Hello,

We make and pack teaching kits for schools. We need a small tracked robot car that pupils of 10 to 12 build themselves, 3,000 kits a year. It has to avoid obstacles up to 2 m away, ahead or to either side, follow a line of 19 mm black tape, and take commands from a phone by Bluetooth. It should have some character from the front.

Once built, it must fit a storage bay 200 x 200 mm and 150 mm high, and weigh under 600 g with its cell. Schools already hold 18650 cells (18 x 65 mm, 3.7 V), and it must run on one of them. Our lessons are written for 8-bit controllers of the Uno pattern, so please keep that board's outline, holes and headers.

It runs indoors on tables, hard floors and wooden ramps of 10 degrees. On the flat it should do at least 0.25 m/s, and it has to cross 6 mm steps where tables meet. Pupils lean on things and drive into walls. Allow 50 N down on the deck, 20 N rearward on the lowest part at the front, and 13 N rearward on whatever looks ahead. One switch must cut the power to every motor. A broken track must be mendable in class.

Pupils have screwdrivers, hex keys, small spanners and pliers, but no soldering iron or glue. Our packing bench is two people, so it can prepare small units but not build robots. Any mould we pay for must make parts for both sides of the robot.

We aim for a works cost of 40 dollars a kit, without the cell.

Regards

---

**How hard it has to pull**

I size the drive at the 600 g limit. On the 10 degree ramp the slope takes 0.6 x 9.81 x sin 10 = 1.0 N. A sprocket with a pitch radius of 24.3 mm then needs 12 mN m on each side. I put the friction of a plain link track at about 11 mN m a side, an estimate still to be tested. That makes 23 to 24 in all.

The cheapest drive that fits is the standard yellow gearmotor with a 48:1 gearbox. On 5 V I rate it at 25 mN m continuous and 50 at a 1 A current limit. At 167 rpm it gives 0.42 m/s unloaded. The 120:1 version would climb more easily, but runs at 0.42 x 48 / 120 = 0.17 m/s, under the 0.25 asked. So 48:1 it is, with little left over on the ramp.

One cell gives 3.4 to 4.2 V. Fed straight from a low cell, the motors would stall at 0.078 x 3.4 / 6 = 44 mN m and crawl up the ramp, and the head's servo wants 4.8 V. So a converter makes a 5 V motor rail. Two motors at 1 A and a stalled servo at 0.75 A take 2.75 A, and the rail gives 3 A for seconds. The logic has its own small converter, so a stall doesn't reset the controller. The push switch works a transistor between the cell and both converters, which cuts all three drives.

**Tracks that a class can mend**

A moulded rubber belt would be one part a side, but a torn belt is scrap. Links cost more pins and bench time, yet a broken one is replaced by pushing out two pins. I choose 47 nylon links a side at 7.6 mm pitch. The same link serves both tracks, turned end for end, so one mould makes all 94. Slides from both ends form the hinge bores. The bores are moulded 7.5 apart, because the pin's play adds 0.1 under pull.

Each pin is headed steel wire of 1.5 mm, tight in one link and free in the next. The bench pins each track into a strip, and the pupil closes it with the last pin and pliers.

The wheelbase is 102 mm. At 130 the robot would be about 210 long with its head turned, and miss the bay. With track centres 121 apart, the short base also helps it turn on the spot. I leave out road wheels: the floor carries the lower run, and two wheels a side carry the robot.

47 links make 357.2 mm on a taut path of 356, so the upper run sags about 7. A travel of 4 mm for each idler axle changes the loop by 8, more than a link, and takes up wear.

**Wheels from straight-pull moulds**

A sprocket with two toothed rings 27.65 apart, in one piece, would need slides between the rings. I split it. The outer sprocket carries a square tapered spigot, which passes through the inner ring into a hub on the motor shaft. One M2 x 20 screw in the shaft's tapped end draws the stack together and takes out the play, and a nylon patch on its thread, not in the model yet, will keep it from working loose. All three are ABS, and each mould serves both sides.

The idler is dished on both faces, so it is two identical halves, cemented at the packing bench. It runs on a turned aluminium sleeve, clamped by an M4 screw. The gap between its rims is 13.6 wide, and the links' guide horns run in it with 0.5 to spare on each side.

**A deck that takes a hand**

The deck is 2.5 mm acrylic, 68 x 154, laser-cut without a tool. I put the 50 N at 64 mm behind the sprocket axis, just behind the wire slot. The front wheels then take 50 x 38 / 102 = 18.6 N. Across the slot 42 mm of plate is left, and the stress is 18.6 x 52 / (42 x 2.5² / 6) = 22 MPa. Cast acrylic breaks at about 70.

The wheels hang outboard, so their load bends everything inboard of them. Each sprocket takes 9.3 N plus 1.2 of weight, 34.5 mm outside the point where the motor shaft's flats begin. That is 362 N mm on a double-flat shaft with a section modulus of about 10 mm³, or 36 MPa. The usual acetal shaft bears roughly 65, but a hand right over the sprockets would put 90 on it. So I order the gearmotors with shaft and core in one piece, of heat-treated 42CrMo4. Inner flats carry the output gear, and the outer end is tapped M2. An outer bearing would relieve it, but would need a frame outside the track. I accept the overhang.

The brackets are stamped from 1.9 mm aluminium, an angle for each motor and one U for both idlers. Half-sheared pegs square them in the plate, and clinched nuts let the pupil screw them on from above.

**Looking ahead and down**

Three fixed ultrasonic modules would see ahead and to both sides, but each needs two more controller pins and its own mount. One module on a 9 g servo sweeps 90 degrees each way. The servo's body is centred in the plate, so the head sits 5.4 mm to the left. Its acrylic face is laser-cut and bent once, and the ears, which give it character, cost only a longer cut.

The line sensor has three reflective probes 15.8 apart, hung on 28 mm posts. With 19 mm tape an outer probe meets the line after a drift of 6.3 mm, before the middle one leaves it at 9.5, so the line is never lost between them. The probes end 9.4 above the floor. At the foot of the ramp the floor rises 7.2 under their front edge, which leaves 2.2. Longer posts would use that up.

**Stack, wires and building order**

The controller keeps the Uno pattern and stands on 10 mm posts. A second board plugs in above it, with cell holder, charger, motor bridges and radio. All leads have plugs. The slot in the deck is 26 x 12, and the largest plug that passes it is 14.6 x 4.7. A tie holds each motor's wires, so a pull doesn't reach the solder.

The bench solders, clinches the nuts, cements the idlers and pins the tracks. The pupil then fits posts, idler bracket, servo, drives, line sensor, wheels, tracks, controller, upper board and head, and plugs in the leads. The cell lifts out from above.

**Check against the brief**

- Bay: met. 165 wide, about 182 long with the head turned and the idlers fully back, about 130 high over the head's wire loop.
- Mass: about 480 g estimated; to be weighed.
- Speed: 0.42 m/s free, about 0.35 with the friction assumed; to be tested.
- Ramp: not shown, as 24 of 25 mN m at 600 g rests on a guessed friction. Above 12 a side it needs a stronger motor. Nylon links also need a grip of tan 10 = 0.18 on wood. To be tested.
- 6 mm steps: the lowest point clears them at 9.4. Dropping off a step dips the probes by about 2.5, which leaves 6.9. Whether the tracks climb the edge within the motors' peak torque is to be tested.
- Obstacles: met by the module's rating, 2 cm to 4 m, and the sweep.
- Tape: the spacing suits it; the contrast at 9.4 mm is to be tested.
- Phone: a classic Bluetooth module plugs into the upper board. It serves Android phones but not iPhones; to be tested with the lessons' app. If schools have iPhones, still to be asked, it must be a low-energy one.
- 50 N on the deck: lengthwise, plate and shafts hold on paper; to be tested. Crosswise over the sprockets, only the plate joins the motor brackets: 25 x 67 N mm is 27 MPa if all 59 mm between servo and slot share it, which has to be worked out. From 12 to 93 mm behind the sprocket axis the boards cover the deck, so a hand's load comes through the cell holder and the headers; to be tested. Right over the sprockets each shaft sees (25 + 1.2) x 34.5 / 10 = 90 MPa, more than acetal bears but little for steel. Between its two bearings, 17 apart, the shaft thins to a 2.5 mm core, which sees 26.2 x 35.5 x 13 / 17 = 711 N mm, or about 460 MPa; mild steel would bend there, but the heat-treated 42CrMo4 yields only at about 900. The outer bearing takes 26.2 x 52.5 / 17 = 81 N, or 9 MPa on 5.4 x 1.7 of ABS. Shafts and ABS cases must still bear the 50 N in a test.
- 20 N on the line sensor: 20 x 29.6 = 592 N mm gives 14 MPa in the plate beside the servo, about 42 at the cut-out's corners, which holds on paper. The M3 screw at the top of each post takes half of that moment; to be tested as a blow.
- 13 N on the face: 20 MPa in the neck, but the two foot screws bite in only 1.5 mm of horn. This is the weakest joint in the head; to be tested. Half of 13 x 21.8 N mm twists each horn arm, 4.4 x 1.5, to about 54 MPa, and nylon yields in shear near 45, so the horn must be stronger.
- One switch: met; one pole cuts off the cell, the other the USB supply.
- One 18650 cell: met for driving: 2 x 0.5 + 0.3 A at 5 V is about 2.8 A from the emptiest cell, which ordinary ones give. With all three drives stalled it must give about 6.5 A when nearly empty; to be tested with the schools' cells.
- Uno pattern: outline, holes and headers met. The row with pins 8 to 13 has 10 ways, with the separate SDA and SCL of the later boards. Its socket ends 2.3 from the nearest post's centre, where an M3 nut would take 2.75. So the post there has no stud and the board only rests on it, while nuts on the other three hold it down.
- Tools and mending: the pupils' tools fit every fastener. A track pin ends 0.5 inside its link, so a spare pin has to push it out; the force is to be tested. The kit has no spare links or pins yet, and needs some. The M1.6 nuts on the head are fiddly for small hands.
- Moulds: met, five moulds, each for both sides.
- Bench: 92 pins a kit make 276,000 a year; the two packers' hours have to be worked out.
- Cost: not costed; quotes must be set against the 40 dollars before tooling. The stock servo, the untooled acrylic and the shared moulds serve it. The idler bracket's die, used once a kit, and the steel motor shafts work against it.

design.py (build123d, millimetres) builds the pieces and their assembly, and ends with product, the parts list, where each made piece names the folder of its shop programs. Its other words: bodies: what moves as one, the first standing still; joins: how the copies of a body hold; joints: a tree, each at 0 in the pose drawn; loops: pins that close a linkage; couples: gears, screws, belts and cables; rolls: how it runs on the floor; cables: drawn only; order: each copy with the way it comes from, and how far; show: about six seconds of the product at work; along: threaded on before the wire is fixed; yearly: how many are made in a year; spec: the ratings, loads, sizes and flows of such a product; drives: what moves each axis. Part 1 of 2:

FILE: design.py
"""Tracked robot car kit: two link tracks, a panning ultrasonic head, a line sensor and a two-board controller.

x points to the robot's left, y to its rear; the origin lies on the floor under the sprocket axis.
"""

import functools
import math

from build123d import *


# Track link: x runs inboard from the outer edge, y from the cleat's hinge to the fingers' hinge, z toward the ground
link_pitch = 7.6  # from pin to pin, under pull
link_count = 47
link_width = 43
cleat_width, cleat_thick, cleat_height, cleat_round = 40.5, 2.1, 3.7, 3
notch_places, notch_width, notch_depth = (10, 20, 29.5), 2.7, 0.5
dimple_at, dimple_d, dimple_depth = 17.8, 1.2, 0.2
knuckle_d = 3.2
hinge_bore, pin_seat = 1.7, 1.55  # the pin's free bores, and the close ones that steady its far end
hinge_play = 0.2
fingers = ((6.3, 3.4), (15.4, 5.4), (24.7, 3.4), (35.4, 4.2))  # place and width
web_under, web_over, web_start = -0.8, 0.4, 3.1
rib_flare, rib_thick, rib_top, cross_rib_top = 1.1, 0.7, 1.5, 0.9
window_at, window_width = 29.05, 2.8
bridge_width, bridge_thick, bridge_under, bridge_top = 5, 1, 2.7, 3.4
guide_at, guide_length, guide_thick, guide_depth = (10.7, 21.9), 3.2, 1.4, 5
hinge_inward, hinge_outward = 67, 14  # where two free links meet
pin_d, pin_length, pin_neck_d, pin_neck_length = 1.5, 40, 1.78, 3
pin_point_d, pin_point_length = 0.8, 1
pin_head_d, pin_head_height = 2.4, 0.5

# Running gear
track_edge = 82.2
wheelbase = 102
axle_z = 28
draft = 0.6
wall, root_r = 1.8, 0.6
sprocket_teeth, tooth_tip_r, tooth_tip_width, tooth_thick = 20, 26.3, 1.4, 2.2
tooth_inset = 0.3
tooth_taper, tooth_lead = 2.6, 0.7  # a flank that faces a link's web falls back so far toward the tip, and steers a link in that arrives 1 aside
rim_bore, rim_depth = 37.2, 6.5
spoke_count, spoke_width = 10, 2
nave_d, nave_sunk, nave_bore = 21, 4, 11
stud_d, stud_height, stud_r = 1.3, 0.4, 21.5
ring_gap = window_at - tooth_thick / 2 - tooth_inset
spigot_side, spigot_round, spigot_end_gap = 7, 1.2, 0.3
drive_grip, lead_in = 0.04, 0.4  # the spigot is so much larger than its sockets, and the shaft's tip on each side
lightening_count, lightening_d, lightening_r = 8, 7, 13
hub_d, hub_gap = 12.4, 0.7
hub_floor, hub_hole = 1.6, 2.4
idler_r, idler_half, idler_rim, idler_inset = 22.6, 14.3, 7.5, 2
idler_dish, idler_boss_d, idler_recess_d = 3.5, 16.4, 10
idler_bolt_count, idler_bolt_d, idler_bolt_r = 6, 1.7, 6.5
idler_recess, idler_bore, idler_play = 9, 6.2, 0.2
peg_d, peg_r, peg_length, peg_play = 1.8, 4.9, 2.5, 0.2
sleeve_d, journal_d, sleeve_bore = 8, 5.95, 4.2

# Chassis
plate_width, plate_front, plate_rear, plate_thick, plate_round = 68, -34, 120, 2.5, 4
plate_z = axle_z + 17.5
plate_top = plate_z + plate_thick
m3_clear, m4_clear = 3.2, 4.5
press_nut_hole = 4.2  # for an M3 self-clinching nut
pilot_d, pilot_height, pilot_play = 3, 1.1, 0.1  # half-sheared pegs, which square the brackets in the plate
cable_slot_y, cable_slot = 52, (26, 12)
bracket_width, bracket_thick, bracket_drop, bracket_reach, bracket_round = 14, 1.9, 33, 33, 2
bracket_screws_x = (17, 25.5)
bracket_pilot_x = 6
yoke_width, yoke_leg, yoke_shoulder, yoke_screw_x = 22, 15, 4.8, 15
yoke_foot, yoke_fillet = 5.5, 3
yoke_pilot = (25, 94.5)
yoke_travel = 4  # a slot in each leg sets the slack of its own track, by more than a link's length
post_flats, post_stud, post_thread = 4.6, 6, 7  # stock M3 standoffs
line_post_length, line_post_x, line_post_y = 28, 11.4, -29.5
stack_post_length = 10

# TT gearmotor: x runs from the output axis to the motor, z along the output shaft
gearbox_x = 22.5
gearbox_height, gearbox_width, gearbox_nose, gearbox_end, cradle_end = 22.4, 18.6, 11.2, 25, 36
gearbox_wall = 1.2
mount_at, mount_pitch = 20.6, 17.6
shaft_d, shaft_flats, shaft_end = 5.4, 3.7, 18.3
shaft_core_d, shaft_core_end, shaft_collar, journal_top = 2.5, 5.3, 0.5, -6.4  # the output shaft thins to a core under its gear, and runs in both halves of the case
shaft_thread_d, shaft_thread = 2, 6  # tapped M2 for the sprocket's screw
lay_at, lay_pin_d, gear_module = 11.25, 2, 0.5
drive_stages = ((8, 24), (9, 36), (15, 30), (15, 30))  # pinion and wheel of each stage, 48:1 in all
case_screw_at, case_screw_pitch = 22.6, 10.4
can_d, can_flats, can_length, end_cap_length = 20, 15, 20, 5  # 130-size motor
motor_tag_at, motor_tag_pitch, tie_at = gearbox_end + can_length + 2.5, 9, 42

# SG90 servo: the origin lies on the output axis, in the top face of the tabs
pan_x, pan_y = 5.4, -19.5
servo_length, servo_width, servo_tabs, servo_holes, servo_tab_thick = 22.8, 12, 32.4, 27.8, 2.5
servo_bottom, servo_seams, servo_top, tower_top, spline_top = -16.4, (-12.9, -3.5), 4.3, 8.3, 11.5
spline_d, spline_teeth = 4.9, 20
servo_wall, servo_pin_d, servo_step = 1, 1, 5.4
servo_stages = ((9, 45), (10, 38), (8, 32), (7, 23))
horn_length, horn_thick, horn_hub_d, horn_height, horn_screw_r = 33, 1.5, 7, 4.1, 12
horn_z = plate_z + spline_top + 1.3

# Head: the face's sizes count from the middle between the transducers
face_width, face_thick, face_chin, face_brow = 45.6, 2, -16.8, 13.4
ear_top, ear_root_x, tuft_x, tuft_top, crown_x, crown_top = 19, 15, 10.8, 15, 8.7, 14.4
face_round = 1.5
face_ahead, eye_height, bend_r = 11.5, 21.8, 2
neck_width, foot_width, foot_depth = 20.6, 38, 13
eye_pitch, eye_d, eye_length, eye_hole, mesh_d = 26, 16, 12, 16.5, 12.2
ranger_board, ranger_holes, ranger_hole_d = (45, 20), (41, 16.6), 1.8  # HC-SR04
brow_window, brow_window_at = (12, 3.7), 7.8
crystal, crystal_at, crystal_window = (9.8, 3.8), -7.2, (11, 4.8)

# Boards. The controller has the Arduino Uno's outline, holes and headers; its y counts from its front edge
board_thick, header_pitch, xh_pitch, lead_d, lead_hole = 1.6, 2.54, 2.5, 0.7, 1
socket_height, header_height, dupont_height = 8.5, 2.5, 14
stack_y, stack_width = 20, 53.34
uno_outline = [(26.67, 0), (26.67, 66.04), (24.13, 66.04), (21.59, 68.58), (-11.18, 68.58), (-13.72, 66.04), (-25.15, 66.04), (-26.67, 64.52), (-26.67, 0)]
uno_holes, uno_hole_d = [(24.13, 13.97), (-24.13, 15.24), (19.05, 66.04), (-8.89, 66.04)], 3.2
uno_rows = {"power": (24.13, 36.83, 8), "analogue": (24.13, 57.15, 6), "high": (-24.13, 30.23, 10), "low": (-24.13, 54.61, 8)}  # x, y, ways
jack_at, jack_size = (18.2, 1.7), (9, 14.4, 10.8)  # DC-005; under the shield's edge it takes a 5.5 x 2.1 plug with a grip to 9.5 across, or with a barrel of 12
jack_legs, jack_slot = [(0, 6.5, 0), (0, 0.5, 0), (4.7, 3.5, 90)], (3, 1)  # x, y and angle of its flat legs
shield_front, shield_rear, shield_round = -8.5, 73, 2
shield_holes, shield_hole_d = [(x, y) for x in (-22.8, 22.8) for y in (-4.8, 69.3)], 3
holder_at, holder_size = (1.5, 33.9), (20.9, 77, 21.3)  # BK-18650-PC2
holder_end, holder_side, holder_dip = 2.8, 15.2, 11
holder_legs, holder_leg_shift, holder_holes, holder_hole_d = 72.9, -0.2, 55.6, 3.2
cell_d, cell_length, cell_height, bay_d = 18.4, 65, 11.6, 18.7  # 18650
switch_at, switch_size, switch_travel, switch_legs = (-18.6, 2.8), (8, 8, 8.5), 2, (2.5, 5.4)
head_header_at, servo_header_at, radio_socket_at = (0.5, -6.1), (-16.5, 67), (-17, 58)
line_socket_at, motor_sockets_at = (16.8, 32), [(16.8, 44.5), (16.8, 53.5)]
xh_depth, xh_height, xh_wall = 5.8, 7, 0.8  # JST XH
radio_size = (15.6, 37.5)
controller_z = plate_top + stack_post_length
shield_z = controller_z + board_thick + socket_height + header_height
shield_top = shield_z + board_thick

# Line sensor: its y counts from the posts
line_width, line_bar, line_front, line_stem, line_rear = 51, 10.5, -15.5, 30.4, 4
probe_count, probe_pitch, probe_y, probe_size, probe_legs = 3, 15.8, -10.5, (4.8, 6.4, 6.5), (2.2, 2.6)  # ITR20001
line_legs_y, line_socket_y = -4.6, -2.2
line_z = plate_z - line_post_length - board_thick
wire_d = 1.3

# Worked out from the sizes above
lean = math.tan(math.radians(draft))
tooth_angle = 360 / sprocket_teeth
pitch_r = link_pitch / 2 / math.sin(math.radians(tooth_angle / 2))
gearbox_face = gearbox_x + gearbox_width / 2
bracket_face = gearbox_face + bracket_thick
inner_ring_x = track_edge - window_at - tooth_thick / 2
hub_length = inner_ring_x - gearbox_face - hub_gap
hub_socket = gearbox_x + shaft_end - gearbox_face - hub_gap
spigot_room = tooth_thick + hub_length - hub_socket - hub_floor
spigot_length = spigot_room - spigot_end_gap
idler_mid_x = track_edge - idler_inset - idler_half
journal_length = 2 * (idler_half - idler_recess + idler_play)
sleeve_length = idler_mid_x + journal_length / 2 - bracket_face
bore_pitch = link_pitch - (hinge_bore - pin_d) / 2  # the bores are moulded closer by the pin's play, so that a pulled track has the sprocket's pitch
web_end = link_pitch - knuckle_d / 2 - hinge_play
holder_floor = cell_height - bay_d / 2
SIDES = {"left": 1, "right": -1}
UP = (Align.CENTER, Align.CENTER, Align.MIN)


class Block(BasePartObject):
    """A box between two values on each axis; one number is a width about the middle."""

    def __init__(self, x, y, z, mode=Mode.ADD):
        low, high = zip(*(sorted(v) if isinstance(v, tuple) else (-v / 2, v / 2) for v in (x, y, z)))
        super().__init__(Solid.make_box(*(b - a for a, b in zip(low, high)), Plane(low)), mode=mode)


class Round(BasePartObject):
    """A cylinder of diameter d between two values along z, or along another axis."""

    def __init__(self, d, start, end, along=(0, 0, 1), mode=Mode.ADD):
        super().__init__(Solid.make_cylinder(d / 2, abs(end - start), Plane(Vector(along) * min(start, end), z_dir=along)), mode=mode)


ALONG_X, ALONG_Y = (1, 0, 0), (0, 1, 0)


def half_section(*points):
    """The face that is revolved about z, from (radius, z) corners; a third number rounds that corner."""
    face = Face(Wire.make_polygon([(r, 0, z) for r, z, *_ in points]))
    for r, z, radius in [point for point in points if len(point) == 3]:
        face = face.fillet_2d(radius, [face.vertices().sort_by_distance((r, 0, z))[0]])
    return face


def row(ways, pitch=header_pitch, at=(0, 0), turned=False):
    """The places of a connector's pins: along x, or along y if it is turned."""
    steps = [(k - (ways - 1) / 2) * pitch for k in range(ways)]
    return [(at[0], at[1] + s) if turned else (at[0] + s, at[1]) for s in steps]


def grid(pitches, counts, at=(0, 0)):
    return [place for start in row(counts[1], pitches[1], at, True) for place in row(counts[0], pitches[0], start)]


# ---------------------------------------------------------------- tracks


def make_track_link():
    reach, knuckle_r = knuckle_d / 2 + hinge_play, knuckle_d / 2
    with BuildPart() as link:
        with BuildSketch(Plane.XY.offset(web_under)):  # web, with the inboard tab and the inner sprocket's window
            Polygon((web_start, 0), (cleat_width, 0), (cleat_width, 1), (link_width, 1), (link_width, web_end), (web_start, web_end), align=None)
            with Locations((window_at, 0)):
                Rectangle(window_width, 2 * link_pitch, mode=Mode.SUBTRACT)
        extrude(amount=web_over - web_under)
        Block((fingers[0][0], fingers[2][0]), (web_end - rib_thick, web_end), (web_over, cross_rib_top))
        with BuildSketch(Plane.XY.offset(web_over)):  # a pair of ribs runs from the cleat to each finger
            for x, width in fingers:
                tip, root = width / 2, width / 2 + rib_flare
                with Locations((x, 0)):
                    Polygon((-root, 0), (root, 0), (root, 1), (tip, web_end), (-tip, web_end), (-root, 1), align=None)
                    Polygon((rib_thick - root, 0), (root - rib_thick, 0), (root - rib_thick, 1), (tip - 0.5, web_end - 0.9), (0.5 - tip, web_end - 0.9), (rib_thick - root, 1), align=None, mode=Mode.SUBTRACT)
        extrude(amount=rib_top - web_over)
        with BuildSketch(Plane.XY.offset(web_over)):  # rib on the tab
            Polygon((cleat_width + 0.3, 1.4), (cleat_width + 0.3 + rib_thick, 1.4), (cleat_width + 1.3 + rib_thick, web_end - 0.4), (cleat_width + 1.3, web_end - 0.4), align=None)
        extrude(amount=0.5)
        with Locations((window_at, link_pitch / 2)):  # a bridge stands over the inner sprocket's tooth
            Block(bridge_width, bridge_thick, (web_over, bridge_top))
            Block(window_width, bridge_thick, (web_over, bridge_under), mode=Mode.SUBTRACT)
        Round(knuckle_d, 0, cleat_width, ALONG_X)
        with BuildSketch(Plane.XZ) as cleat:
            Rectangle(cleat_width, cleat_height, align=Align.MIN)
            fillet(cleat.vertices().group_by(Axis.Y)[-1], cleat_round)
            with Locations(*[(x, cleat_height) for x in notch_places]):
                Rectangle(notch_width, 2 * notch_depth, mode=Mode.SUBTRACT)
        extrude(amount=cleat_thick / 2, both=True)
        with Locations((dimple_at, 0)):
            Round(dimple_d, cleat_height - dimple_depth, cleat_height, mode=Mode.SUBTRACT)
        for x, width in fingers:  # the next link's fingers reach in under the cleat
            with Locations((x, 0)):
                Block(width + 2 * hinge_play, 2 * reach, (-reach, reach), mode=Mode.SUBTRACT)
                Block(width, (web_end, link_pitch), (web_under, rib_top))
                with Locations((0, link_pitch)):
                    Round(knuckle_d, -width / 2, width / 2, ALONG_X)
            with BuildSketch(), Locations(*[(x + s * width / 2, link_pitch + knuckle_r) for s in (1, -1)]):  # lead-in at the finger's tip
                RegularPolygon(lead_in, 4)
            extrude(amount=knuckle_r, both=True, mode=Mode.SUBTRACT)
        for x in guide_at:  # guide horns, which run between the halves of the wheels
            with BuildSketch(Plane.XY.offset(web_under)), Locations((x, link_pitch / 2)):
                Rectangle(guide_thick, guide_length)
            with BuildSketch(Plane.XY.offset(-guide_depth)), Locations((x, link_pitch / 2)):
                Rectangle(guide_thick - 0.5, 1)
            loft()
        Round(hinge_bore, 0, fingers[2][0], ALONG_X, mode=Mode.SUBTRACT)
        Round(pin_seat, fingers[2][0], cleat_width, ALONG_X, mode=Mode.SUBTRACT)
        chamfer(link.faces().sort_by(Axis.X)[0].inner_wires()[0].edges(), 0.2)
        with Locations((0, bore_pitch)):
            Round(hinge_bore, 0, cleat_width, ALONG_X, mode=Mode.SUBTRACT)
    return link.part


pin_profile = [(0, -pin_length), (pin_point_d / 2, -pin_length), (pin_d / 2, pin_point_length - pin_length), (pin_d / 2, -pin_neck_length - 0.4), (pin_neck_d / 2, -pin_neck_length),
               (pin_neck_d / 2, 0), (pin_head_d / 2, 0), (pin_head_d / 2, pin_head_height - 0.2), (pin_head_d / 2 - 0.2, pin_head_height), (0, pin_head_height)]


def make_track_pin():
    """The point finds the bores, and the shank is free in the fingers. The neck is knurled, and its crests bite 0.04 into the outer knuckle; it is drawn plain"""
    with BuildPart() as pin:
        revolve(half_section(*pin_profile), Axis.Z)
    return pin.part


# ---------------------------------------------------------------- wheels: z points outboard


def toothed_ring():
    """The outline of a sprocket ring, with a seat for a knuckle between each two teeth."""
    seat_r = knuckle_d / 2 + 0.15
    with BuildSketch() as tooth:
        Polygon((pitch_r - 2.3, -3.2), (tooth_tip_r, -tooth_tip_width / 2), (tooth_tip_r, tooth_tip_width / 2), (pitch_r - 2.3, 3.2), align=None)
        fillet(tooth.vertices().group_by(Axis.X)[-1], 0.7)
    with BuildSketch() as ring:
        Circle(pitch_r - seat_r + 0.5)
        with PolarLocations(0, sprocket_teeth):
            add(tooth.sketch)
        with PolarLocations(pitch_r, sprocket_teeth, tooth_angle / 2):
            Circle(seat_r, mode=Mode.SUBTRACT)
    return ring.sketch


def tooth_flank(z, way):
    """What is turned off the teeth's face at z, which looks that way along the axis."""
    return half_section((tooth_tip_r - tooth_taper, z), (tooth_tip_r + tooth_taper, z), (tooth_tip_r + tooth_taper, z - 2 * way * tooth_lead))


def square_taper(top, start, end, less=0.0):
    """The sprocket's square spigot with its root at the height top, from start to end under the root, and thinner by less."""
    with BuildPart() as taper:
        for depth in (start, end):
            thinner = less + 2 * depth * lean
            with BuildSketch(Plane.XY.offset(top - depth)):
                RectangleRounded(spigot_side - thinner, spigot_side - thinner, spigot_round - thinner / 2)
        loft()
    return taper.part


def make_outer_sprocket():
    rim_r, nave_r, bore_r = rim_bore / 2, nave_d / 2, nave_bore / 2
    narrow = (ring_gap - rim_depth) * lean
    end = -ring_gap - spigot_length
    with BuildPart() as spokes:
        with BuildSketch(Plane.XY.offset(-rim_depth)), Locations((nave_r + (rim_r - nave_r) / 2, 0)):
            Rectangle(rim_r - nave_r + 2, spoke_width)
        extrude(amount=rim_depth, taper=3)
        with BuildSketch(Plane.XZ):  # the spoke's back curves up from the sunken nave to the rim
            with BuildLine():
                back = ThreePointArc((nave_r - 1, -nave_sunk - 0.5), (nave_r + 4, -nave_sunk + 1), (rim_r + 1, -0.2))
                Polyline(back @ 1, (rim_r + 1, 1), (nave_r - 1, 1), back @ 0)
            make_face()
        extrude(amount=spoke_width, both=True, mode=Mode.SUBTRACT)
    with BuildPart() as sprocket:
        extrude(toothed_ring(), -tooth_thick)
        revolve(tooth_flank(-tooth_thick, -1), Axis.Z, mode=Mode.SUBTRACT)
        Round(rim_bore + wall, -tooth_thick, 0, mode=Mode.SUBTRACT)
        revolve(half_section((rim_r, stud_height), (rim_r - 0.2, -rim_depth), (rim_r + wall - 0.3, -rim_depth), (rim_r + wall - 0.1, -tooth_thick), (rim_r + wall - 0.1, 0), (rim_r + wall - 0.4, stud_height)), Axis.Z)
        with PolarLocations(stud_r, sprocket_teeth):
            Round(stud_d, 0, stud_height)
        revolve(half_section((bore_r + 0.4, -nave_sunk), (nave_r - 0.4, -nave_sunk), (nave_r, -nave_sunk - 0.4), (nave_r + 0.1, -rim_depth), (bore_r + wall, -rim_depth),
                             (bore_r + wall - narrow, -ring_gap), (0, -ring_gap), (0, wall - ring_gap), (bore_r - narrow, wall - ring_gap, root_r), (bore_r, -nave_sunk - 0.4)), Axis.Z)
        with PolarLocations(0, spoke_count):
            add(spokes.part)
        add(square_taper(-ring_gap, 0, spigot_length))  # the screw draws it tight into the inner ring and the hub, which it clocks and drives without play
        chamfer(sprocket.edges().group_by(Axis.Z)[0], lead_in)
        with Locations((0, 0, end)):  # the screw's head lies on the floor of the well
            Cone(hub_hole / 2 + (spigot_length + wall) * lean, hub_hole / 2, spigot_length + wall, align=UP, mode=Mode.SUBTRACT)
        chamfer(sprocket.edges().filter_by_position(Axis.Z, wall - ring_gap - 0.01, wall - ring_gap + 0.01).sort_by(SortBy.LENGTH)[0], 0.3)
    return sprocket.part


def make_inner_sprocket():
    with BuildPart() as sprocket:
        extrude(toothed_ring(), tooth_thick)
        revolve(half_section((rim_bore / 2, 0), (rim_bore / 2 + 0.2, -2.8), (rim_bore / 2 + 1.2, -2.8), (rim_bore / 2 + 1.4, 0)), Axis.Z)  # stiffening rim
        fillet([edge for edge in sprocket.edges().filter_by_position(Axis.Z, 0, 0) if edge.is_closed], root_r)
        revolve([tooth_flank(0, -1), tooth_flank(tooth_thick, 1)], Axis.Z, mode=Mode.SUBTRACT)
        add(square_taper(tooth_thick, 0, tooth_thick, drive_grip), mode=Mode.SUBTRACT)
        chamfer(sprocket.faces().sort_by(Axis.Z)[-1].inner_wires()[0].edges(), lead_in)
        with PolarLocations(lightening_r, lightening_count):
            Round(lightening_d, 0, tooth_thick, mode=Mode.SUBTRACT)
    return sprocket.part


def make_drive_hub():
    with BuildPart() as hub:
        Cone(hub_d / 2, hub_d / 2 - hub_length * lean, hub_length, align=UP)
        with BuildSketch(Plane.XY.offset(hub_socket)):  # the TT motor's 5.4 x 3.7 double-flat shaft wedges in the socket's draft
            Circle(shaft_d / 2 - drive_grip)
            Rectangle(shaft_flats - 2 * drive_grip, hub_d, mode=Mode.INTERSECT)
        extrude(amount=-hub_socket, taper=-draft, mode=Mode.SUBTRACT)
        add(square_taper(hub_length + tooth_thick, tooth_thick, spigot_room, drive_grip), mode=Mode.SUBTRACT)  # socket for the sprocket
        for end in (0, -1):
            chamfer(hub.faces().sort_by(Axis.Z)[end].inner_wires()[0].edges(), lead_in)
        Round(hub_hole, 0, hub_length, mode=Mode.SUBTRACT)
    return hub.part


def make_idler_half():
    """Two of these stand back to back on z = 0."""
    face, boss_r, recess_r = idler_half, idler_boss_d / 2, idler_recess_d / 2
    tube_r, lip_r = recess_r + wall, idler_r - 1.5
    corner_r = wall / 2  # behind the dish, where it meets the rim and the tube
    with BuildPart() as idler:
        revolve(half_section(
            (idler_bore / 2, 0), (tube_r - 0.1, 0), (tube_r + 0.05, face - idler_dish - wall, corner_r), (boss_r, face - idler_dish - wall), (lip_r - 0.1, face - 1 - wall, corner_r),
            (lip_r + 0.05, face - idler_rim), (idler_r - 0.1, face - idler_rim), (idler_r, face - 1.5), (idler_r, face - 0.4), (idler_r - 0.4, face), (lip_r, face), (lip_r - 0.2, face - 0.8),
            (lip_r - 0.9, face - 0.8), (lip_r - 1.1, face - 0.3), (lip_r - 1.7, face - 0.3), (lip_r - 2, face - 1.3), (boss_r, face - idler_dish, root_r), (boss_r - 0.2, face - idler_dish + 1),
            (recess_r + 0.3, face - idler_dish + 1), (recess_r, face - idler_dish + 0.7), (recess_r - 0.1, face - idler_recess), (idler_bore / 2 + 0.3, face - idler_recess), (idler_bore / 2, face - idler_recess - 0.3)), Axis.Z)
        with BuildSketch(Plane.XY.offset(face - idler_dish + 1)), PolarLocations(idler_bolt_r, idler_bolt_count):
            RegularPolygon(idler_bolt_d / 2, 6)
        extrude(amount=0.7)
        with PolarLocations(peg_r, 2, 45):  # each half's pegs locate it in the other's holes while the cement sets
            Round(peg_d, -peg_length, 0)
        chamfer(idler.edges().group_by(Axis.Z)[0], 0.3)
        with PolarLocations(peg_r, 2, -45):
            Round(peg_d + peg_play, 0, peg_length + 0.4, mode=Mode.SUBTRACT)
    return idler.part


def make_axle_sleeve():
    """The axle screw clamps it to the bracket, and the idler runs on its journal."""
    shoulder = sleeve_length - journal_length
    with BuildPart() as sleeve:
        Round(sleeve_d, 0, shoulder)
        Round(journal_d, shoulder, sleeve_length)
        chamfer(sleeve.edges().filter_by(GeomType.CIRCLE).group_by(Axis.Z)[-1], 0.3)
        Round(sleeve_bore, 0, sleeve_length, mode=Mode.SUBTRACT)
    return sleeve.part


# ---------------------------------------------------------------- chassis


def make_chassis_plate():
    with BuildPart() as plate:
        with BuildSketch():
            with Locations((0, (plate_front + plate_rear) / 2)):
                RectangleRounded(plate_width, plate_rear - plate_front, plate_round)
            with Locations((0, pan_y)):  # SG90 servo
                RectangleRounded(servo_length + 0.4, servo_width + 0.4, 0.6, mode=Mode.SUBTRACT)
                with GridLocations(servo_holes, 0, 2, 1):
                    Circle(1.1, mode=Mode.SUBTRACT)
            pairs = [(line_post_x, line_post_y), (yoke_screw_x, wheelbase), *[(x, mount_at) for x in bracket_screws_x]]
            with Locations(*[(s * x, y) for x, y in pairs for s in (1, -1)], *[(x, stack_y + y) for x, y in uno_holes]):
                Circle(m3_clear / 2, mode=Mode.SUBTRACT)
            with Locations(*[(s * x, y) for x, y in (yoke_pilot, (bracket_pilot_x, mount_at)) for s in (1, -1)]):
                Circle((pilot_d + pilot_play) / 2, mode=Mode.SUBTRACT)
            with Locations((0, cable_slot_y)):
                SlotOverall(*cable_slot, mode=Mode.SUBTRACT)
        extrude(amount=plate_thick)
    return plate.part


def half_shear(places, thick):
    """Pegs that are pushed up out of the sheet whose top face is z = 0, for the part that is being built."""
    with Locations(*places):
        Round(pilot_d, -thick, pilot_height - thick, mode=Mode.SUBTRACT)
        add(Solid.revolve(half_section((0, 0), (pilot_d / 2, 0), (pilot_d / 2, pilot_height, 0.3), (0, pilot_height)), 360, Axis.Z))


def make_motor_bracket():
    """The origin lies where its top face and its outer face meet; the flange points to -x."""
    t, drop = bracket_thick, plate_z - axle_z
    with BuildPart() as bracket:
        with BuildSketch(Plane.XZ) as angle:
            Polygon((0, 0), (-bracket_reach, 0), (-bracket_reach, -t), (-t, -t), (-t, -bracket_drop), (0, -bracket_drop), align=None)
            fillet(angle.vertices().sort_by_distance((-t, -t, 0))[0], t)
            fillet(angle.vertices().sort_by_distance((0, 0, 0))[0], 2 * t)
        extrude(amount=bracket_width / 2, both=True)
        fillet(bracket.edges().filter_by(Axis.X).group_by(Axis.Z)[0] + bracket.edges().filter_by(Axis.Z).group_by(Axis.X)[0], bracket_round)
        with Locations(*[(x - bracket_face, 0) for x in bracket_screws_x]):
            Round(press_nut_hole, -t, 0, mode=Mode.SUBTRACT)
        half_shear([(bracket_pilot_x - bracket_face, 0)], t)
        with Locations((0, 0, -drop + mount_pitch / 2), (0, 0, -drop - mount_pitch / 2)):  # the TT motor's two M3 holes
            Round(m3_clear, -t, 0, ALONG_X, mode=Mode.SUBTRACT)
    return bracket.part


def yoke_side(height):
    """The idler bracket's outline from the side, up to that height over the axle: a slotted leg that flares into the web."""
    shoulder = plate_z - axle_z - yoke_shoulder
    with BuildSketch() as side:
        with Locations((0, -yoke_foot)):
            Rectangle(yoke_leg, yoke_foot + shoulder, align=(Align.CENTER, Align.MIN))
        fillet(side.vertices().group_by(Axis.Y)[0], yoke_foot)
        with Locations((0, shoulder)):
            Rectangle(yoke_width, height - shoulder, align=(Align.CENTER, Align.MIN))
        fillet([v for v in side.vertices() if abs(v.Y - shoulder) < 0.01 and abs(v.X) < yoke_leg / 2 + 0.01], yoke_fillet)
        SlotCenterToCenter(yoke_travel, m4_clear, mode=Mode.SUBTRACT)
    return side.sketch


def make_idler_bracket():
    """A U under the rear of the plate; the origin lies in the middle of its top face."""
    t, drop = bracket_thick, plate_z - axle_z
    with BuildPart() as bracket:
        with BuildSketch(Plane.XZ), Locations((0, -2 * drop)):
            RectangleRounded(2 * bracket_face, 4 * drop, 2 * t)
            RectangleRounded(2 * (bracket_face - t), 4 * drop - 2 * t, t, mode=Mode.SUBTRACT)
        extrude(amount=yoke_width / 2, both=True)
        extrude(Plane.YZ * Pos(0, -drop) * yoke_side(drop), bracket_face, both=True, mode=Mode.INTERSECT)
        with GridLocations(2 * yoke_screw_x, 0, 2, 1):
            Round(press_nut_hole, -t, 0, mode=Mode.SUBTRACT)
        half_shear([(s * yoke_pilot[0], yoke_pilot[1] - wheelbase) for s in (1, -1)], t)
    return bracket.part


def make_face_plate():
    """The origin lies on the pan axis, under the foot."""
    half, t, outer = face_width / 2, face_thick, bend_r + face_thick
    upright = Plane((0, t - face_ahead, eye_height), x_dir=(1, 0, 0), z_dir=(0, -1, 0))
    with BuildPart() as face:
        with BuildSketch(upright) as outline:
            side = [(neck_width / 2, outer - eye_height), (neck_width / 2, face_chin), (half, face_chin), (half, ear_top), (ear_root_x, face_brow), (tuft_x, face_brow), (tuft_x, tuft_top), (crown_x, crown_top)]
            Polygon(*side, *[(-x, y) for x, y in reversed(side)], align=None)
            fillet([v for v in outline.vertices() if abs(v.X) > half - 0.1], face_round)
            with GridLocations(eye_pitch, 0, 2, 1):
                Circle(eye_hole / 2, mode=Mode.SUBTRACT)
            with GridLocations(*ranger_holes, 2, 2):
                Circle(ranger_hole_d / 2, mode=Mode.SUBTRACT)
            with Locations((0, brow_window_at)):
                Rectangle(*brow_window, mode=Mode.SUBTRACT)
            with Locations((0, crystal_at)):
                SlotOverall(*crystal_window, mode=Mode.SUBTRACT)
        extrude(amount=t)
        with BuildSketch(Plane.YZ), Locations((outer - face_ahead, outer)):  # the bend in the neck
            Circle(outer)
            Circle(bend_r, mode=Mode.SUBTRACT)
            Rectangle(outer, outer, align=Align.MAX, mode=Mode.INTERSECT)
        extrude(amount=neck_width / 2, both=True)
        with BuildSketch():  # the foot
            RectangleRounded(foot_width, foot_depth, face_round)
            Rectangle(neck_width, face_ahead - outer, align=(Align.CENTER, Align.MAX))
            Circle(2.5, mode=Mode.SUBTRACT)  # for the horn's screw
            with GridLocations(2 * horn_screw_r, 0, 2, 1):
                Circle(1, mode=Mode.SUBTRACT)
        extrude(amount=t)
    return face.part


# ---------------------------------------------------------------- bare boards, with the holes of the parts that are pieces of their own

uno_pins = {name: row(ways, at=(x, y), turned=True) for name, (x, y, ways) in uno_rows.items()}
holder_screws = row(2, holder_holes, holder_at, True)
shield_pins = {
    "holder": row(2, holder_legs, (holder_at[0], holder_at[1] + holder_leg_shift), True), "switch": grid(switch_legs, (3, 2), switch_at),
    "head": row(4, at=head_header_at), "servo": row(3, at=servo_header_at), "radio": row(4, at=radio_socket_at),
    "line": row(5, xh_pitch, line_socket_at, True), "left": row(2, xh_pitch, motor_sockets_at[0], True), "right": row(2, xh_pitch, motor_sockets_at[1], True),
}
probe_places = row(probe_count, probe_pitch, (0, probe_y))
line_pins = row(5, xh_pitch, (0, line_legs_y))
power_hole = 1.6


def make_controller_board():
    with BuildPart() as board:
        with BuildSketch():
            Polygon(*uno_outline, align=None)
            with Locations(*uno_holes):
                Circle(uno_hole_d / 2, mode=Mode.SUBTRACT)
            with Locations(*[p for pins in uno_pins.values() for p in pins]):
                Circle(lead_hole / 2, mode=Mode.SUBTRACT)
            with Locations(jack_at), Locations(*[Location((x, y), angle) for x, y, angle in jack_legs]):
                SlotOverall(*jack_slot, mode=Mode.SUBTRACT)
        extrude(amount=board_thick)
    return board.part


def make_shield_board():
    with BuildPart() as board:
        with BuildSketch():
            with Locations((0, (shield_front + shield_rear) / 2)):
                RectangleRounded(stack_width, shield_rear - shield_front, shield_round)
            with Locations(*shield_holes):
                Circle(shield_hole_d / 2, mode=Mode.SUBTRACT)
            with Locations(*[p for name, pins in {**uno_pins, **shield_pins}.items() if name != "holder" for p in pins]):
                Circle(lead_hole / 2, mode=Mode.SUBTRACT)
            with Locations(*shield_pins["holder"]):
                Circle(power_hole / 2, mode=Mode.SUBTRACT)
            with Locations(*holder_screws):
                Circle(holder_hole_d / 2, mode=Mode.SUBTRACT)
        extrude(amount=board_thick)
    return board.part


def make_line_board():
    with BuildPart() as board:
        with BuildSketch() as outline:
            with Locations((0, line_front + line_bar / 2)):
                SlotOverall(line_width, line_bar)
            with Locations((0, line_rear)):
                Rectangle(line_stem, line_rear - line_front - 1, align=(Align.CENTER, Align.MAX))
            fillet([v for v in outline.vertices() if abs(abs(v.X) - line_stem / 2) < 0.01], 4)
            with GridLocations(2 * line_post_x, 0, 2, 1):
                Circle(uno_hole_d / 2, mode=Mode.SUBTRACT)
            with Locations(*line_pins, *[p for at in probe_places for p in grid(probe_legs, (2, 2), at)]):
                Circle(lead_hole / 2, mode=Mode.SUBTRACT)
        extrude(amount=board_thick)
    return board.part


# ---------------------------------------------------------------- bought: gears of the gearmotor and the servo


def gear(teeth, module, z, facing, wheel=False):
    """An involute outline at height z. A pinion turns a tooth to the angle facing, a wheel a gap; the pinion's profile is shifted out and the wheel's in."""
    shift, pressure = -0.3 if wheel else 0.3, math.radians(20)
    pitch = module * teeth / 2
    base, root, tip = pitch * math.cos(pressure), pitch + module * (shift - 1.25), pitch + module * (shift + 0.9)

    def half(r):
        angle = math.acos(min(base / r, 1))
        return (math.pi / 2 + 2 * shift * math.tan(pressure) - 0.12) / teeth + math.tan(pressure) - pressure - math.tan(angle) + angle

    def point(r, a):
        return Vector(r * math.cos(a), r * math.sin(a), z)

    edges, step = [], 2 * math.pi / teeth
    for k in range(teeth):
        middle = math.radians(facing) + (k + 0.5 * wheel) * step
        rising = [point(r, middle - half(r)) for r in (root, (root + tip) / 2, tip)]
        falling = [point(r, middle + half(r)) for r in (tip, (root + tip) / 2, root)]
        edges += [Edge.make_three_point_arc(*rising), Edge.make_line(rising[2], falling[0]), Edge.make_three_point_arc(*falling), Edge.make_line(falling[2], point(root, middle + step - half(root)))]
    return Face(Wire(edges))


def compound_gear(wheel, pinion, heights, facing, bore):
    """A wheel with the next stage's pinion on top; each is (teeth, module)."""
    with BuildPart() as pair:
        extrude(gear(*wheel, heights[0], facing[0], wheel=True), heights[1] - heights[0], (0, 0, 1))
        extrude(gear(*pinion, heights[1], facing[1]), heights[2] - heights[1], (0, 0, 1))
        Round(bore, heights[0], heights[2], mode=Mode.SUBTRACT)
    return pair.part


# ---------------------------------------------------------------- bought: TT gearmotor, 48:1


def motor_section(grow, x):
    """The motor can's outline across the gearmotor at x, larger by grow all round."""
    with BuildSketch(Plane.YZ.offset(x)) as outline:
        Circle(can_d / 2 + grow)
        Rectangle(can_d + 2 * grow + 1, can_flats + 2 * grow, mode=Mode.INTERSECT)
    return outline.sketch


def gearbox_half(outer):
    half, inside = gearbox_width / 2, gearbox_width / 2 - gearbox_wall
    screws = row(2, case_screw_pitch, (case_screw_at, 0), True)
    with BuildPart() as case:
        with BuildSketch() as outline:
            with Locations((-gearbox_nose, 0)):
                Rectangle(gearbox_nose + gearbox_end, gearbox_height, align=(Align.MIN, Align.CENTER))
            fillet(outline.vertices().group_by(Axis.X)[0], 4)
        extrude(amount=half, both=True)
        fillet(case.edges().filter_by_position(Axis.Z, half, half) + case.edges().filter_by_position(Axis.Z, -half, -half), 0.8)
        extrude(motor_section(gearbox_wall - 0.05, gearbox_end), cradle_end - gearbox_end)
        extrude(motor_section(0, gearbox_end), cradle_end - gearbox_end, mode=Mode.SUBTRACT)
        with BuildSketch():  # gear chamber
            with Locations((gearbox_wall - gearbox_nose, 0)):
                RectangleRounded(gearbox_nose + gearbox_end - 2 * gearbox_wall, gearbox_height - 2 * gearbox_wall, 2.8, align=(Align.MIN, Align.CENTER))
            with Locations(*row(2, mount_pitch, (mount_at, 0), True), *screws):
                Circle(2.3, mode=Mode.SUBTRACT)
        extrude(amount=inside, both=True, mode=Mode.SUBTRACT)
        Round(6.1, gearbox_end - 2 * gearbox_wall, gearbox_end, ALONG_X, mode=Mode.SUBTRACT)
        with Locations(*row(2, mount_pitch, (mount_at, 0), True)):
            Round(3.1, -half, half, mode=Mode.SUBTRACT)
        Block((-20, 40), 30, (0, -half if outer else half), mode=Mode.SUBTRACT)
        if outer:
            Round(shaft_d + 2, half, half + shaft_collar)
            with Locations((lay_at, 0)):
                Round(4, half, half + 2)
                Round(lay_pin_d, 0, half, mode=Mode.SUBTRACT)
            with Locations(*screws):
                Round(1.8, 0, half, mode=Mode.SUBTRACT)
                Round(3.4, half - 1.6, half, mode=Mode.SUBTRACT)
        else:
            Block((-gearbox_nose - 5, -gearbox_nose), 5.2, (-2.6, 0))
            with Locations((-gearbox_nose - 2.6, 0)):
                Round(2.8, -3, 0, mode=Mode.SUBTRACT)
            Round(shaft_d + 2 * gearbox_wall, -inside, journal_top)
            with Locations((lay_at, 0)):  # the boss that holds the lay pin and carries its gears
                Round(5, -inside, -3.9)
                Round(lay_pin_d, -inside, -3.9, mode=Mode.SUBTRACT)
            with Locations(*screws):
                Round(1.7, -6, 0, mode=Mode.SUBTRACT)
        Round(shaft_d + 0.1, -half, half + shaft_collar, mode=Mode.SUBTRACT)  # the output shaft's two bearings, 17 apart
    return case.part


def make_gearbox_cover():
    return gearbox_half(True)


def make_gearbox_case():
    return gearbox_half(False)


def rod(d, start, end):
    with BuildPart() as pin:
        Round(d, start, end)
    return pin.part


def make_crown_gear():
    teeth = drive_stages[0][1]
    r = gear_module * teeth / 2
    with BuildPart() as tooth:
        with BuildSketch(Plane.YZ.offset(r - 0.4)):
            Polygon((-0.45, -2.9), (0.45, -2.9), (0.12, -1.75), (-0.12, -1.75), align=None)
        extrude(amount=1.1)
    with BuildPart() as crown:
        Round(2 * r + 1.6, -3.8, -2.9)
        with PolarLocations(0, teeth, 180 / teeth):
            add(tooth.part)
        extrude(gear(drive_stages[1][0], gear_module, -2.9, 180), 5.6, (0, 0, 1))
        Round(lay_pin_d + 0.08, -4, 3, mode=Mode.SUBTRACT)
    return crown.part


def make_second_gear():
    return compound_gear((drive_stages[1][1], gear_module), (drive_stages[2][0], gear_module), (-1, 1, 5.2), (0, 0), shaft_core_d + 0.08)


def make_third_gear():
    return compound_gear((drive_stages[2][1], gear_module), (drive_stages[3][0], gear_module), (2.8, 4.9, 8), (180, 180), lay_pin_d + 0.08)


def make_output_gear():
    with BuildPart() as output:
        extrude(gear(drive_stages[3][1], gear_module, 5.3, -tooth_angle / 2, wheel=True), 2.7, (0, 0, 1))
        with BuildSketch(Plane.XY.offset(shaft_core_end)):  # it sits on the shaft's inner flats
            Circle(shaft_d / 2)
            Rectangle(shaft_flats, 2 * shaft_d, mode=Mode.INTERSECT)
        extrude(amount=2.7, mode=Mode.SUBTRACT)
    return output.part


def make_output_shaft():
    """One piece of steel: the core, the flats for the output gear, the round that runs in the cover, and the flats for the drive hub."""
    with BuildPart() as shaft:
        Round(shaft_core_d, -gearbox_width / 2, shaft_core_end)
        Round(shaft_d, shaft_core_end, shaft_end)
        with GridLocations(shaft_flats + 2, 0, 2, 1):
            Block(2, shaft_d, (shaft_core_end, 8), mode=Mode.SUBTRACT)
            Block(2, shaft_d, (gearbox_width / 2 + hub_gap, shaft_end), mode=Mode.SUBTRACT)
        Round(shaft_thread_d, shaft_end - shaft_thread, shaft_end, mode=Mode.SUBTRACT)
    return shaft.part


def make_output_journal():
    """It is fast on the far end of the shaft's core, runs in the case, and carries the second gear, which is loose on the core."""
    with BuildPart() as journal:
        Round(shaft_d, -gearbox_width / 2, -1.1)
        Round(shaft_d + 2, journal_top + 0.1, journal_top + 1.1)
        Round(shaft_core_d, -gearbox_width / 2, 0, mode=Mode.SUBTRACT)
    return journal.part


def make_motor_can():
    """The steel can with its two magnets."""
    with BuildPart() as can:
        extrude(motor_section(0, gearbox_end), can_length)
        extrude(motor_section(-0.5, gearbox_end + 0.8), can_length, mode=Mode.SUBTRACT)
        with BuildSketch(Plane.YZ.offset(gearbox_end + 3)):
            Circle(can_d / 2 - 0.3)
            Circle(6.7, mode=Mode.SUBTRACT)
            Rectangle(can_d, 10, mode=Mode.INTERSECT)
        extrude(amount=13)
        Round(6, gearbox_end - 1.6, gearbox_end, ALONG_X)
        Round(2.06, 0, gearbox_end + 1, ALONG_X, mode=Mode.SUBTRACT)
    return can.part


def make_motor_end_cap():
    """It holds the rear bearing, the brushes and their two solder tags."""
    start = gearbox_end + can_length
    with BuildPart() as cap:
        extrude(motor_section(0, start), end_cap_length)
        extrude(motor_section(-1.2, start), end_cap_length - 1.2, mode=Mode.SUBTRACT)
        Round(10, start + end_cap_length, start + end_cap_length + 2, ALONG_X)
        Round(2.06, start, start + end_cap_length + 2, ALONG_X, mode=Mode.SUBTRACT)
        with Locations(*row(2, 4.6, (start + 2, 0), True)):
            Block(1.5, 0.3, (-can_flats / 2 + 0.5, 2))
        with Locations(*row(2, motor_tag_pitch, (motor_tag_at, 0), True)):
            Block(2, 0.4, (-can_flats / 2 - 2, -can_flats / 2))
    return cap.part


def make_motor_rotor():
    """Shaft, pinion, three-pole armature and commutator; z runs from the can's front face to the rear."""
    with BuildPart() as rotor:
        Round(2, -9.5, can_length + end_cap_length + 2.5)
        extrude(gear(drive_stages[0][0], gear_module, -9.3, -90), 4, (0, 0, 1))
        with BuildSketch(Plane.XY.offset(4)):
            Circle(6.3)
            with PolarLocations(4.2, 3):
                Circle(1.5, mode=Mode.SUBTRACT)
                Rectangle(3, 1.2, align=(Align.MIN, Align.CENTER), mode=Mode.SUBTRACT)
        extrude(amount=11)
        Round(4, can_length - 2, can_length + end_cap_length - 1.3)
        Round(4, 0.9, 4)
    return rotor.part


def make_motor_strap():
    end, half = gearbox_end + can_length + end_cap_length, can_d / 2 + gearbox_wall - 0.05
    with BuildPart() as strap:
        Block((cradle_end - 6, end + 0.8), 2 * half + 1.4, 12)
        Block((cradle_end - 6, end), 2 * half, 12, mode=Mode.SUBTRACT)
        Round(10.1, end, end + 1, ALONG_X, mode=Mode.SUBTRACT)
    return strap.part


# ---------------------------------------------------------------- bought: SG90 servo and its horn

servo_modules = [2 * servo_step / sum(stage) for stage in servo_stages]
servo_corners = grid((servo_length - 2.4, servo_width - 2.4), (2, 2), (-pan_x, 0))


def servo_shell(low, high, room):
    """A section of the case between two heights, hollow between two others."""
    with BuildPart() as shell:
        with BuildSketch(Plane.XY.offset(low)), Locations((-pan_x, 0)):
            RectangleRounded(servo_length, servo_width, 0.8)
        extrude(amount=high - low)
        with BuildSketch(Plane.XY.offset(room[0])):
            with Locations((-pan_x, 0)):
                Rectangle(servo_length - 2 * servo_wall, servo_width - 2 * servo_wall)
            with Locations(*servo_corners):
                Circle(1.1, mode=Mode.SUBTRACT)
        extrude(amount=room[1] - room[0], mode=Mode.SUBTRACT)
        with Locations(*servo_corners):
            Round(1, servo_bottom, 0, mode=Mode.SUBTRACT)
    return shell.part


def make_servo_top():
    with BuildPart() as top:
        add(servo_shell(servo_seams[1], servo_top, (servo_seams[1], servo_top - servo_wall)))
        for s in (1, -1):
            with Locations((-pan_x, 0)):
                Block((s * (servo_length / 2 - 0.5), s * servo_tabs / 2), servo_width - 1.6, (-servo_tab_thick, 0))
            with Locations((-pan_x + s * servo_holes / 2, 0)):
                Round(2.2, -servo_tab_thick, 0, mode=Mode.SUBTRACT)
                Block((0, s * 3), 1.2, (-servo_tab_thick, 0), mode=Mode.SUBTRACT)
        for grow, low, high, mode in ((0, servo_top, tower_top, Mode.ADD), (-servo_wall, servo_top - servo_wall, tower_top - servo_wall, Mode.SUBTRACT)):
            with BuildSketch(Plane.XY.offset(low)):
                Circle(servo_width / 2 - 0.1 + grow)
                with Locations((-servo_step, 0)):
                    Circle(3 + grow)
            extrude(amount=high - low, mode=mode)
        fillet(top.edges().group_by(Axis.Z)[-1], 0.4)
        Round(spline_d + 0.1, servo_top, tower_top, mode=Mode.SUBTRACT)
    return top.part


def make_servo_body():
    with BuildPart() as body:
        add(servo_shell(*servo_seams, (servo_seams[0], servo_seams[1] - servo_wall)))
        for x, d in ((0, servo_pin_d + 0.06), (-servo_step, servo_pin_d), (-2 * servo_step, 2.6)):
            with Locations((x, 0)):
                Round(d, *servo_seams, mode=Mode.SUBTRACT)
    return body.part


def make_servo_base():
    with BuildPart() as base:
        add(servo_shell(servo_bottom, servo_seams[0], (servo_bottom + servo_wall, servo_seams[0])))
        Block((0, servo_length), 4.4, (servo_seams[0] - 1.8, servo_seams[0]), mode=Mode.SUBTRACT)  # the lead's way out
        with Locations(*servo_corners):
            Round(1.8, servo_bottom, servo_bottom + 0.7, mode=Mode.SUBTRACT)
    return base.part


def make_servo_tie():
    with BuildPart() as tie:
        Round(1, servo_bottom + 0.7, -0.5)
        Round(1.7, servo_bottom + 0.1, servo_bottom + 0.7)
    return tie.part


def make_servo_motor():
    with BuildPart() as motor:
        Round(8, servo_seams[0], servo_seams[1] - servo_wall)
        Round(0.86, servo_seams[0] + 1, servo_seams[1], mode=Mode.SUBTRACT)
        Round(6.1, servo_seams[0] + 2, servo_seams[1] - servo_wall - 1, mode=Mode.SUBTRACT)
    return motor.part


def make_servo_rotor():
    with BuildPart() as rotor:
        Round(0.8, servo_seams[0] + 1.1, -3.4)
        Round(5.6, servo_seams[0] + 2.1, servo_seams[1] - servo_wall - 1.1)
        extrude(gear(servo_stages[0][0], servo_modules[0], -3.4, 0), 1.3, (0, 0, 1))
    return rotor.part


def make_servo_potentiometer():
    with BuildPart() as pot:
        Block(8, 7.6, (-9.5, servo_seams[1] - servo_wall))
        with Locations(*row(3, 2.5, (-3, 0), True)):
            Round(0.6, servo_seams[0], -9.5)
        Round(servo_pin_d + 0.06, -9, servo_seams[1], mode=Mode.SUBTRACT)
    return pot.part


def make_servo_board():
    with BuildPart() as board:
        Block((-14.4, 3.4), 8, (servo_seams[0] - 0.8, servo_seams[0]))
        Block((-5, 0), 4, (servo_seams[0] - 2.2, servo_seams[0] - 0.8))
    return board.part

def servo_gear(stage, heights, facing):
    return compound_gear((servo_stages[stage][1], servo_modules[stage]), (servo_stages[stage + 1][0], servo_modules[stage + 1]), heights, facing, servo_pin_d + 0.06)


def spline(grow, z):
    """The servo's 20-tooth spline, larger by grow all round."""
    corners = [Vector(spline_d / 2 + grow - 0.25 * (k % 2), 0, z).rotate(Axis.Z, k * 180 / spline_teeth) for k in range(2 * spline_teeth)]
    return Face(Wire.make_polygon(corners))


def make_servo_output():
    with BuildPart() as output:
        extrude(gear(servo_stages[3][1], servo_modules[3], 4.2, 180, wheel=True), 3, (0, 0, 1))
        Round(spline_d, 7.2, tower_top + 0.2)
        extrude(spline(0, tower_top + 0.2), spline_top - tower_top - 0.2, (0, 0, 1))
        Round(servo_pin_d, -8.9, 4.2)
        Round(1.3, spline_top - 5.5, spline_top, mode=Mode.SUBTRACT)
    return output.part


def make_servo_horn():
    """Its top face lies on z = 0."""
    seat = plate_z + spline_top - horn_z
    with BuildPart() as horn:
        with BuildSketch() as arms:
            Circle(horn_hub_d / 2)
            Polygon((0, -3), (horn_length / 2, -1.9), (horn_length / 2, 1.9), (0, 3), (-horn_length / 2, 1.9), (-horn_length / 2, -1.9), align=None)
            fillet([v for v in arms.vertices() if abs(v.X) > horn_length / 2 - 0.1], 1.7)
            with Locations(*[(s * (horn_screw_r + 2 * k), 0) for s in (1, -1) for k in range(-3, 2)]):
                Circle(0.6, mode=Mode.SUBTRACT)
        extrude(amount=-horn_thick)
        Round(horn_hub_d, -horn_height, -horn_thick)
        extrude(spline(0.01, seat), horn_height, (0, 0, -1), mode=Mode.SUBTRACT)
        Round(1.9, seat, 0, mode=Mode.SUBTRACT)
        Round(4.6, -0.5, 0, mode=Mode.SUBTRACT)
    return horn.part


# ---------------------------------------------------------------- bought: HC-SR04 ultrasonic module; z points forward from the board's front face

ranger_header_y, ranger_header_z = 7.6, -board_thick - 1.8


def make_ranger_board():
    with BuildPart() as board:
        Block(*ranger_board, (-board_thick, 0))
        with GridLocations(*ranger_holes, 2, 2):
            Round(ranger_hole_d, -board_thick, 0, mode=Mode.SUBTRACT)
        with Locations(*row(4, at=(0, ranger_header_y))):
            Round(lead_d, -board_thick, 0, mode=Mode.SUBTRACT)
        with Locations(*row(3, 12, (0, -1.5))):
            Block(4, 8.7, (-board_thick - 1.5, -board_thick))
    return board.part


def make_transducer():
    with BuildPart() as can:
        Round(eye_d, 0, eye_length)
        fillet(can.edges().group_by(Axis.Z)[-1], 0.5)
        revolve(half_section((0, 6), (3.6, 8), (3.6, 4), (mesh_d / 2, 4), (mesh_d / 2, eye_length - 0.3), (mesh_d / 2 + 0.3, eye_length), (0, eye_length)), Axis.Z, mode=Mode.SUBTRACT)
    return can.part


def make_transducer_mesh():
    with BuildPart() as mesh:
        with BuildSketch(Plane.XY.offset(eye_length - 1.2)):
            Circle(mesh_d / 2)
            with Locations(*[p for p in grid((1.2, 1.2), (10, 10)) if math.hypot(*p) < mesh_d / 2 - 0.6]):
                Rectangle(0.7, 0.7, mode=Mode.SUBTRACT)
        extrude(amount=0.3)
    return mesh.part


def make_ranger_crystal():
    with BuildPart() as can:
        with BuildSketch():
            SlotOverall(*crystal)
        extrude(amount=3.5)
        fillet(can.edges().group_by(Axis.Z)[-1], 0.5)
    return can.part


def make_ranger_pin():
    """An angled header pin with its solder cone."""
    with BuildPart() as pin:
        Round(lead_d, ranger_header_z - lead_d / 2, 0)
        Cone(0.9, lead_d / 2, 1.4, align=UP)
        with Locations((0, 0, ranger_header_z)):
            Round(lead_d, 0, 7, ALONG_Y)
    return pin.part


# ---------------------------------------------------------------- bought: parts on the boards; each stands on z = 0


def legs(places, d=lead_d):
    """Solder legs through a board, for the part that is being built."""
    with Locations(*places):
        Round(d, -board_thick - 1.2, 0)


def pin_header(ways):
    with BuildPart() as header:
        Block(ways * header_pitch, header_pitch, (0, header_height))
        legs(row(ways))
        with Locations(*row(ways)):
            Round(lead_d, header_height, header_height + 6)
    return header.part


def pin_socket(ways):
    with BuildPart() as socket:
        Block(ways * header_pitch, header_pitch, (0, socket_height))
        legs(row(ways))
        with Locations(*row(ways)):
            Round(lead_d - 0.02, socket_height - 6.5, socket_height, mode=Mode.SUBTRACT)
    return socket.part


def dupont_plug(ways):
    with BuildPart() as plug:
        Block(ways * header_pitch, header_pitch, (0, dupont_height))
        with Locations(*row(ways)):
            Round(lead_d - 0.02, 0, 6.5, mode=Mode.SUBTRACT)
            Block(1.7, 1.7, (dupont_height - 1, dupont_height), mode=Mode.SUBTRACT)
            Block(1.3, (-header_pitch / 2, -0.8), (7.5, 9.5), mode=Mode.SUBTRACT)
        with Locations(*row(ways - 1, at=(0, header_pitch / 2)), *row(ways - 1, at=(0, -header_pitch / 2))):
            Block(0.3, 0.5, (0, dupont_height), mode=Mode.SUBTRACT)
    return plug.part


def xh_shroud(ways):
    """A JST XH header's housing and pins, keyed by the slots in one wall."""
    width = (ways + 1) * xh_pitch
    with BuildPart() as shroud:
        Block(width, xh_depth, (0, xh_height))
        Block(width - 2 * xh_wall, xh_depth - 2 * xh_wall, (1.5, xh_height), mode=Mode.SUBTRACT)
        with GridLocations((ways - 1) * xh_pitch, 0, 2, 1):
            Block(1.2, (0, xh_depth), (3, xh_height), mode=Mode.SUBTRACT)
        with Locations(*row(ways, xh_pitch)):
            Round(lead_d, 1.5, xh_height - 1)
    return shroud.part


def xh_socket(ways):
    with BuildPart() as socket:
        add(xh_shroud(ways))
        legs(row(ways, xh_pitch))
    return socket.part


def make_angled_socket():
    """It lies on its side with its mouth toward +y, and its pins bend down into the board."""
    with BuildPart() as socket:
        add(Plane((0, line_socket_y, xh_depth / 2), x_dir=(-1, 0, 0), z_dir=(0, 1, 0)) * xh_shroud(5))
        with Locations(*line_pins):
            Round(lead_d, -board_thick - 1.2, xh_depth / 2 + lead_d / 2)
            with Locations((0, 0, xh_depth / 2)):
                Round(lead_d - 0.1, 0, line_socket_y - line_legs_y, ALONG_Y)
        with GridLocations(6 * xh_pitch - xh_wall, 0, 2, 1):
            Block(xh_wall, (line_legs_y - 0.5, line_socket_y), (0, xh_depth - 1.5))
    return socket.part


def xh_plug(ways):
    width = (ways + 1) * xh_pitch
    with BuildPart() as plug:
        Block(width - 2 * xh_wall - 0.2, xh_depth - 2 * xh_wall - 0.2, (1.5, xh_height + 1.2))
        Block(width - 0.4, xh_depth - 2 * xh_wall - 0.2, (xh_height + 1.2, xh_height + 2))
        with GridLocations((ways - 1) * xh_pitch, 0, 2, 1):
            Block(0.9, (0, xh_depth / 2 - 0.2), (3.5, xh_height))
        with Locations(*row(ways, xh_pitch)):
            Round(lead_d - 0.02, 1.5, xh_height - 0.5, mode=Mode.SUBTRACT)
            Block(1.8, 1.8, (xh_height + 1, xh_height + 2), mode=Mode.SUBTRACT)
    return plug.part


def make_power_jack():
    width, length, height = jack_size
    with BuildPart() as jack:
        Block(width, (-length / 2, 3.5 - length / 2), (0, height))
        Block(width, length, (0, 6.2))
        with Locations((0, 0, 6.2)):
            Round(8, -length / 2, length / 2, ALONG_Y)
            Round(6.3, -length / 2, 3, ALONG_Y, mode=Mode.SUBTRACT)
            Round(2, 1.5 - length / 2, 3, ALONG_Y)
        with Locations(jack_legs[2][:2]):  # the switch contact comes down the outboard side
            Block(0.5, 2.6, (0, 5))
        with Locations(*[Location((x, y), angle) for x, y, angle in jack_legs]):
            Block(2.4, 0.4, (-board_thick - 1.6, 0))
    return jack.part


def make_cell_holder():
    width, length, height = holder_size
    end = length / 2 - holder_end
    with BuildPart() as holder:
        with BuildSketch(Plane.YZ):  # tall end walls, and sides that dip for the fingers
            side = [(length / 2, 0), (length / 2, height), (end, height), (end, holder_side), (end - 8, holder_side), (end - 12, holder_dip), (13, holder_dip), (12, holder_side)]
            Polygon(*side, *[(-y, z) for y, z in reversed(side)], align=None)
        extrude(amount=width / 2, both=True)
        with Locations((0, 0, cell_height)):
            Round(bay_d, -end, end, ALONG_Y, mode=Mode.SUBTRACT)
            Block(cell_d - 1, 2 * end, (0, height), mode=Mode.SUBTRACT)  # the lips in the middle snap over the cell
            for s in (1, -1):
                Block(bay_d, (s * 13, s * end), (0, height), mode=Mode.SUBTRACT)
        with GridLocations(0, length, 1, 2):  # a shallow channel runs up each end wall and over its top
            Block(10, 0.8, (0, height), mode=Mode.SUBTRACT)
            Block(10, 2 * holder_end, (height - 0.8, height), mode=Mode.SUBTRACT)
        with Locations(*row(2, holder_legs, (0, holder_leg_shift), True)):
            Block(7, 2, (1, height - 2.5), mode=Mode.SUBTRACT)
            Round(1.3, 0, 1, mode=Mode.SUBTRACT)
        with GridLocations(0, holder_holes, 1, 2):  # two nylon screws, which can't cut the cell's sleeve, take its weight off the solder
            Round(SUNK_HEAD[0], holder_floor, cell_height, mode=Mode.SUBTRACT)
            with Locations((0, 0, holder_floor)):
                CounterSinkHole(holder_hole_d / 2, SUNK_HEAD[0] / 2, holder_floor, 90)
    return holder.part


def make_cell_contact():
    """A leaf that bows toward +y from its leg; it is drawn 0.3 into the cell's end, on which it presses."""
    reach, t, top = (holder_legs - cell_length) / 2 + 0.3, 0.3, cell_height + 6
    with BuildPart() as contact:
        with BuildSketch(Plane.YZ):
            with BuildLine():
                Polyline((0.8, 1), (-1, 1), (-1, top))
                ThreePointArc((-1, top), (0, top + 1), (0.9, top + 0.45))
                ThreePointArc((0.9, top + 0.45), (reach, cell_height), (1.2, 5))
                Line((1.2, 5), (1, 5.25))
                ThreePointArc((1, 5.25), (reach - t, cell_height), (0.65, top + 0.25))
                ThreePointArc((0.65, top + 0.25), (0, top + 1 - t), (t - 1, top))
                Polyline((t - 1, top), (t - 1, 1 + t), (0.8, 1 + t), (0.8, 1))
            make_face()
        extrude(amount=3.2, both=True)
        Round(1.3, -board_thick - 1.2, 1)
    return contact.part


def make_cell():
    with BuildPart() as cell:
        Round(cell_d, 0, cell_length - 1.2)
        chamfer(cell.edges().filter_by(GeomType.CIRCLE), 0.4)
        Round(6.6, cell_length - 1.2, cell_length)
    return cell.part


def make_switch_body():
    width, depth, height = switch_size
    with BuildPart() as body:
        Block(width, depth, (0, height))
        fillet(body.edges().filter_by(Axis.Z), 0.6)
        with BuildSketch():  # the base is set back under the cap, whose latch hangs down each side
            Rectangle(width, depth)
            Rectangle(width - 0.8, depth - 0.8, mode=Mode.SUBTRACT)
            Rectangle(width, 3, mode=Mode.SUBTRACT)
        extrude(amount=height - 3.8, mode=Mode.SUBTRACT)
        with GridLocations(width, 0, 2, 1):
            Block(0.8, 1.4, (1.8, height - 4.2), mode=Mode.SUBTRACT)
        Block(4.1, 4.1, (height - 3 - switch_travel, height), mode=Mode.SUBTRACT)
        legs(grid(switch_legs, (3, 2)))
    return body.part
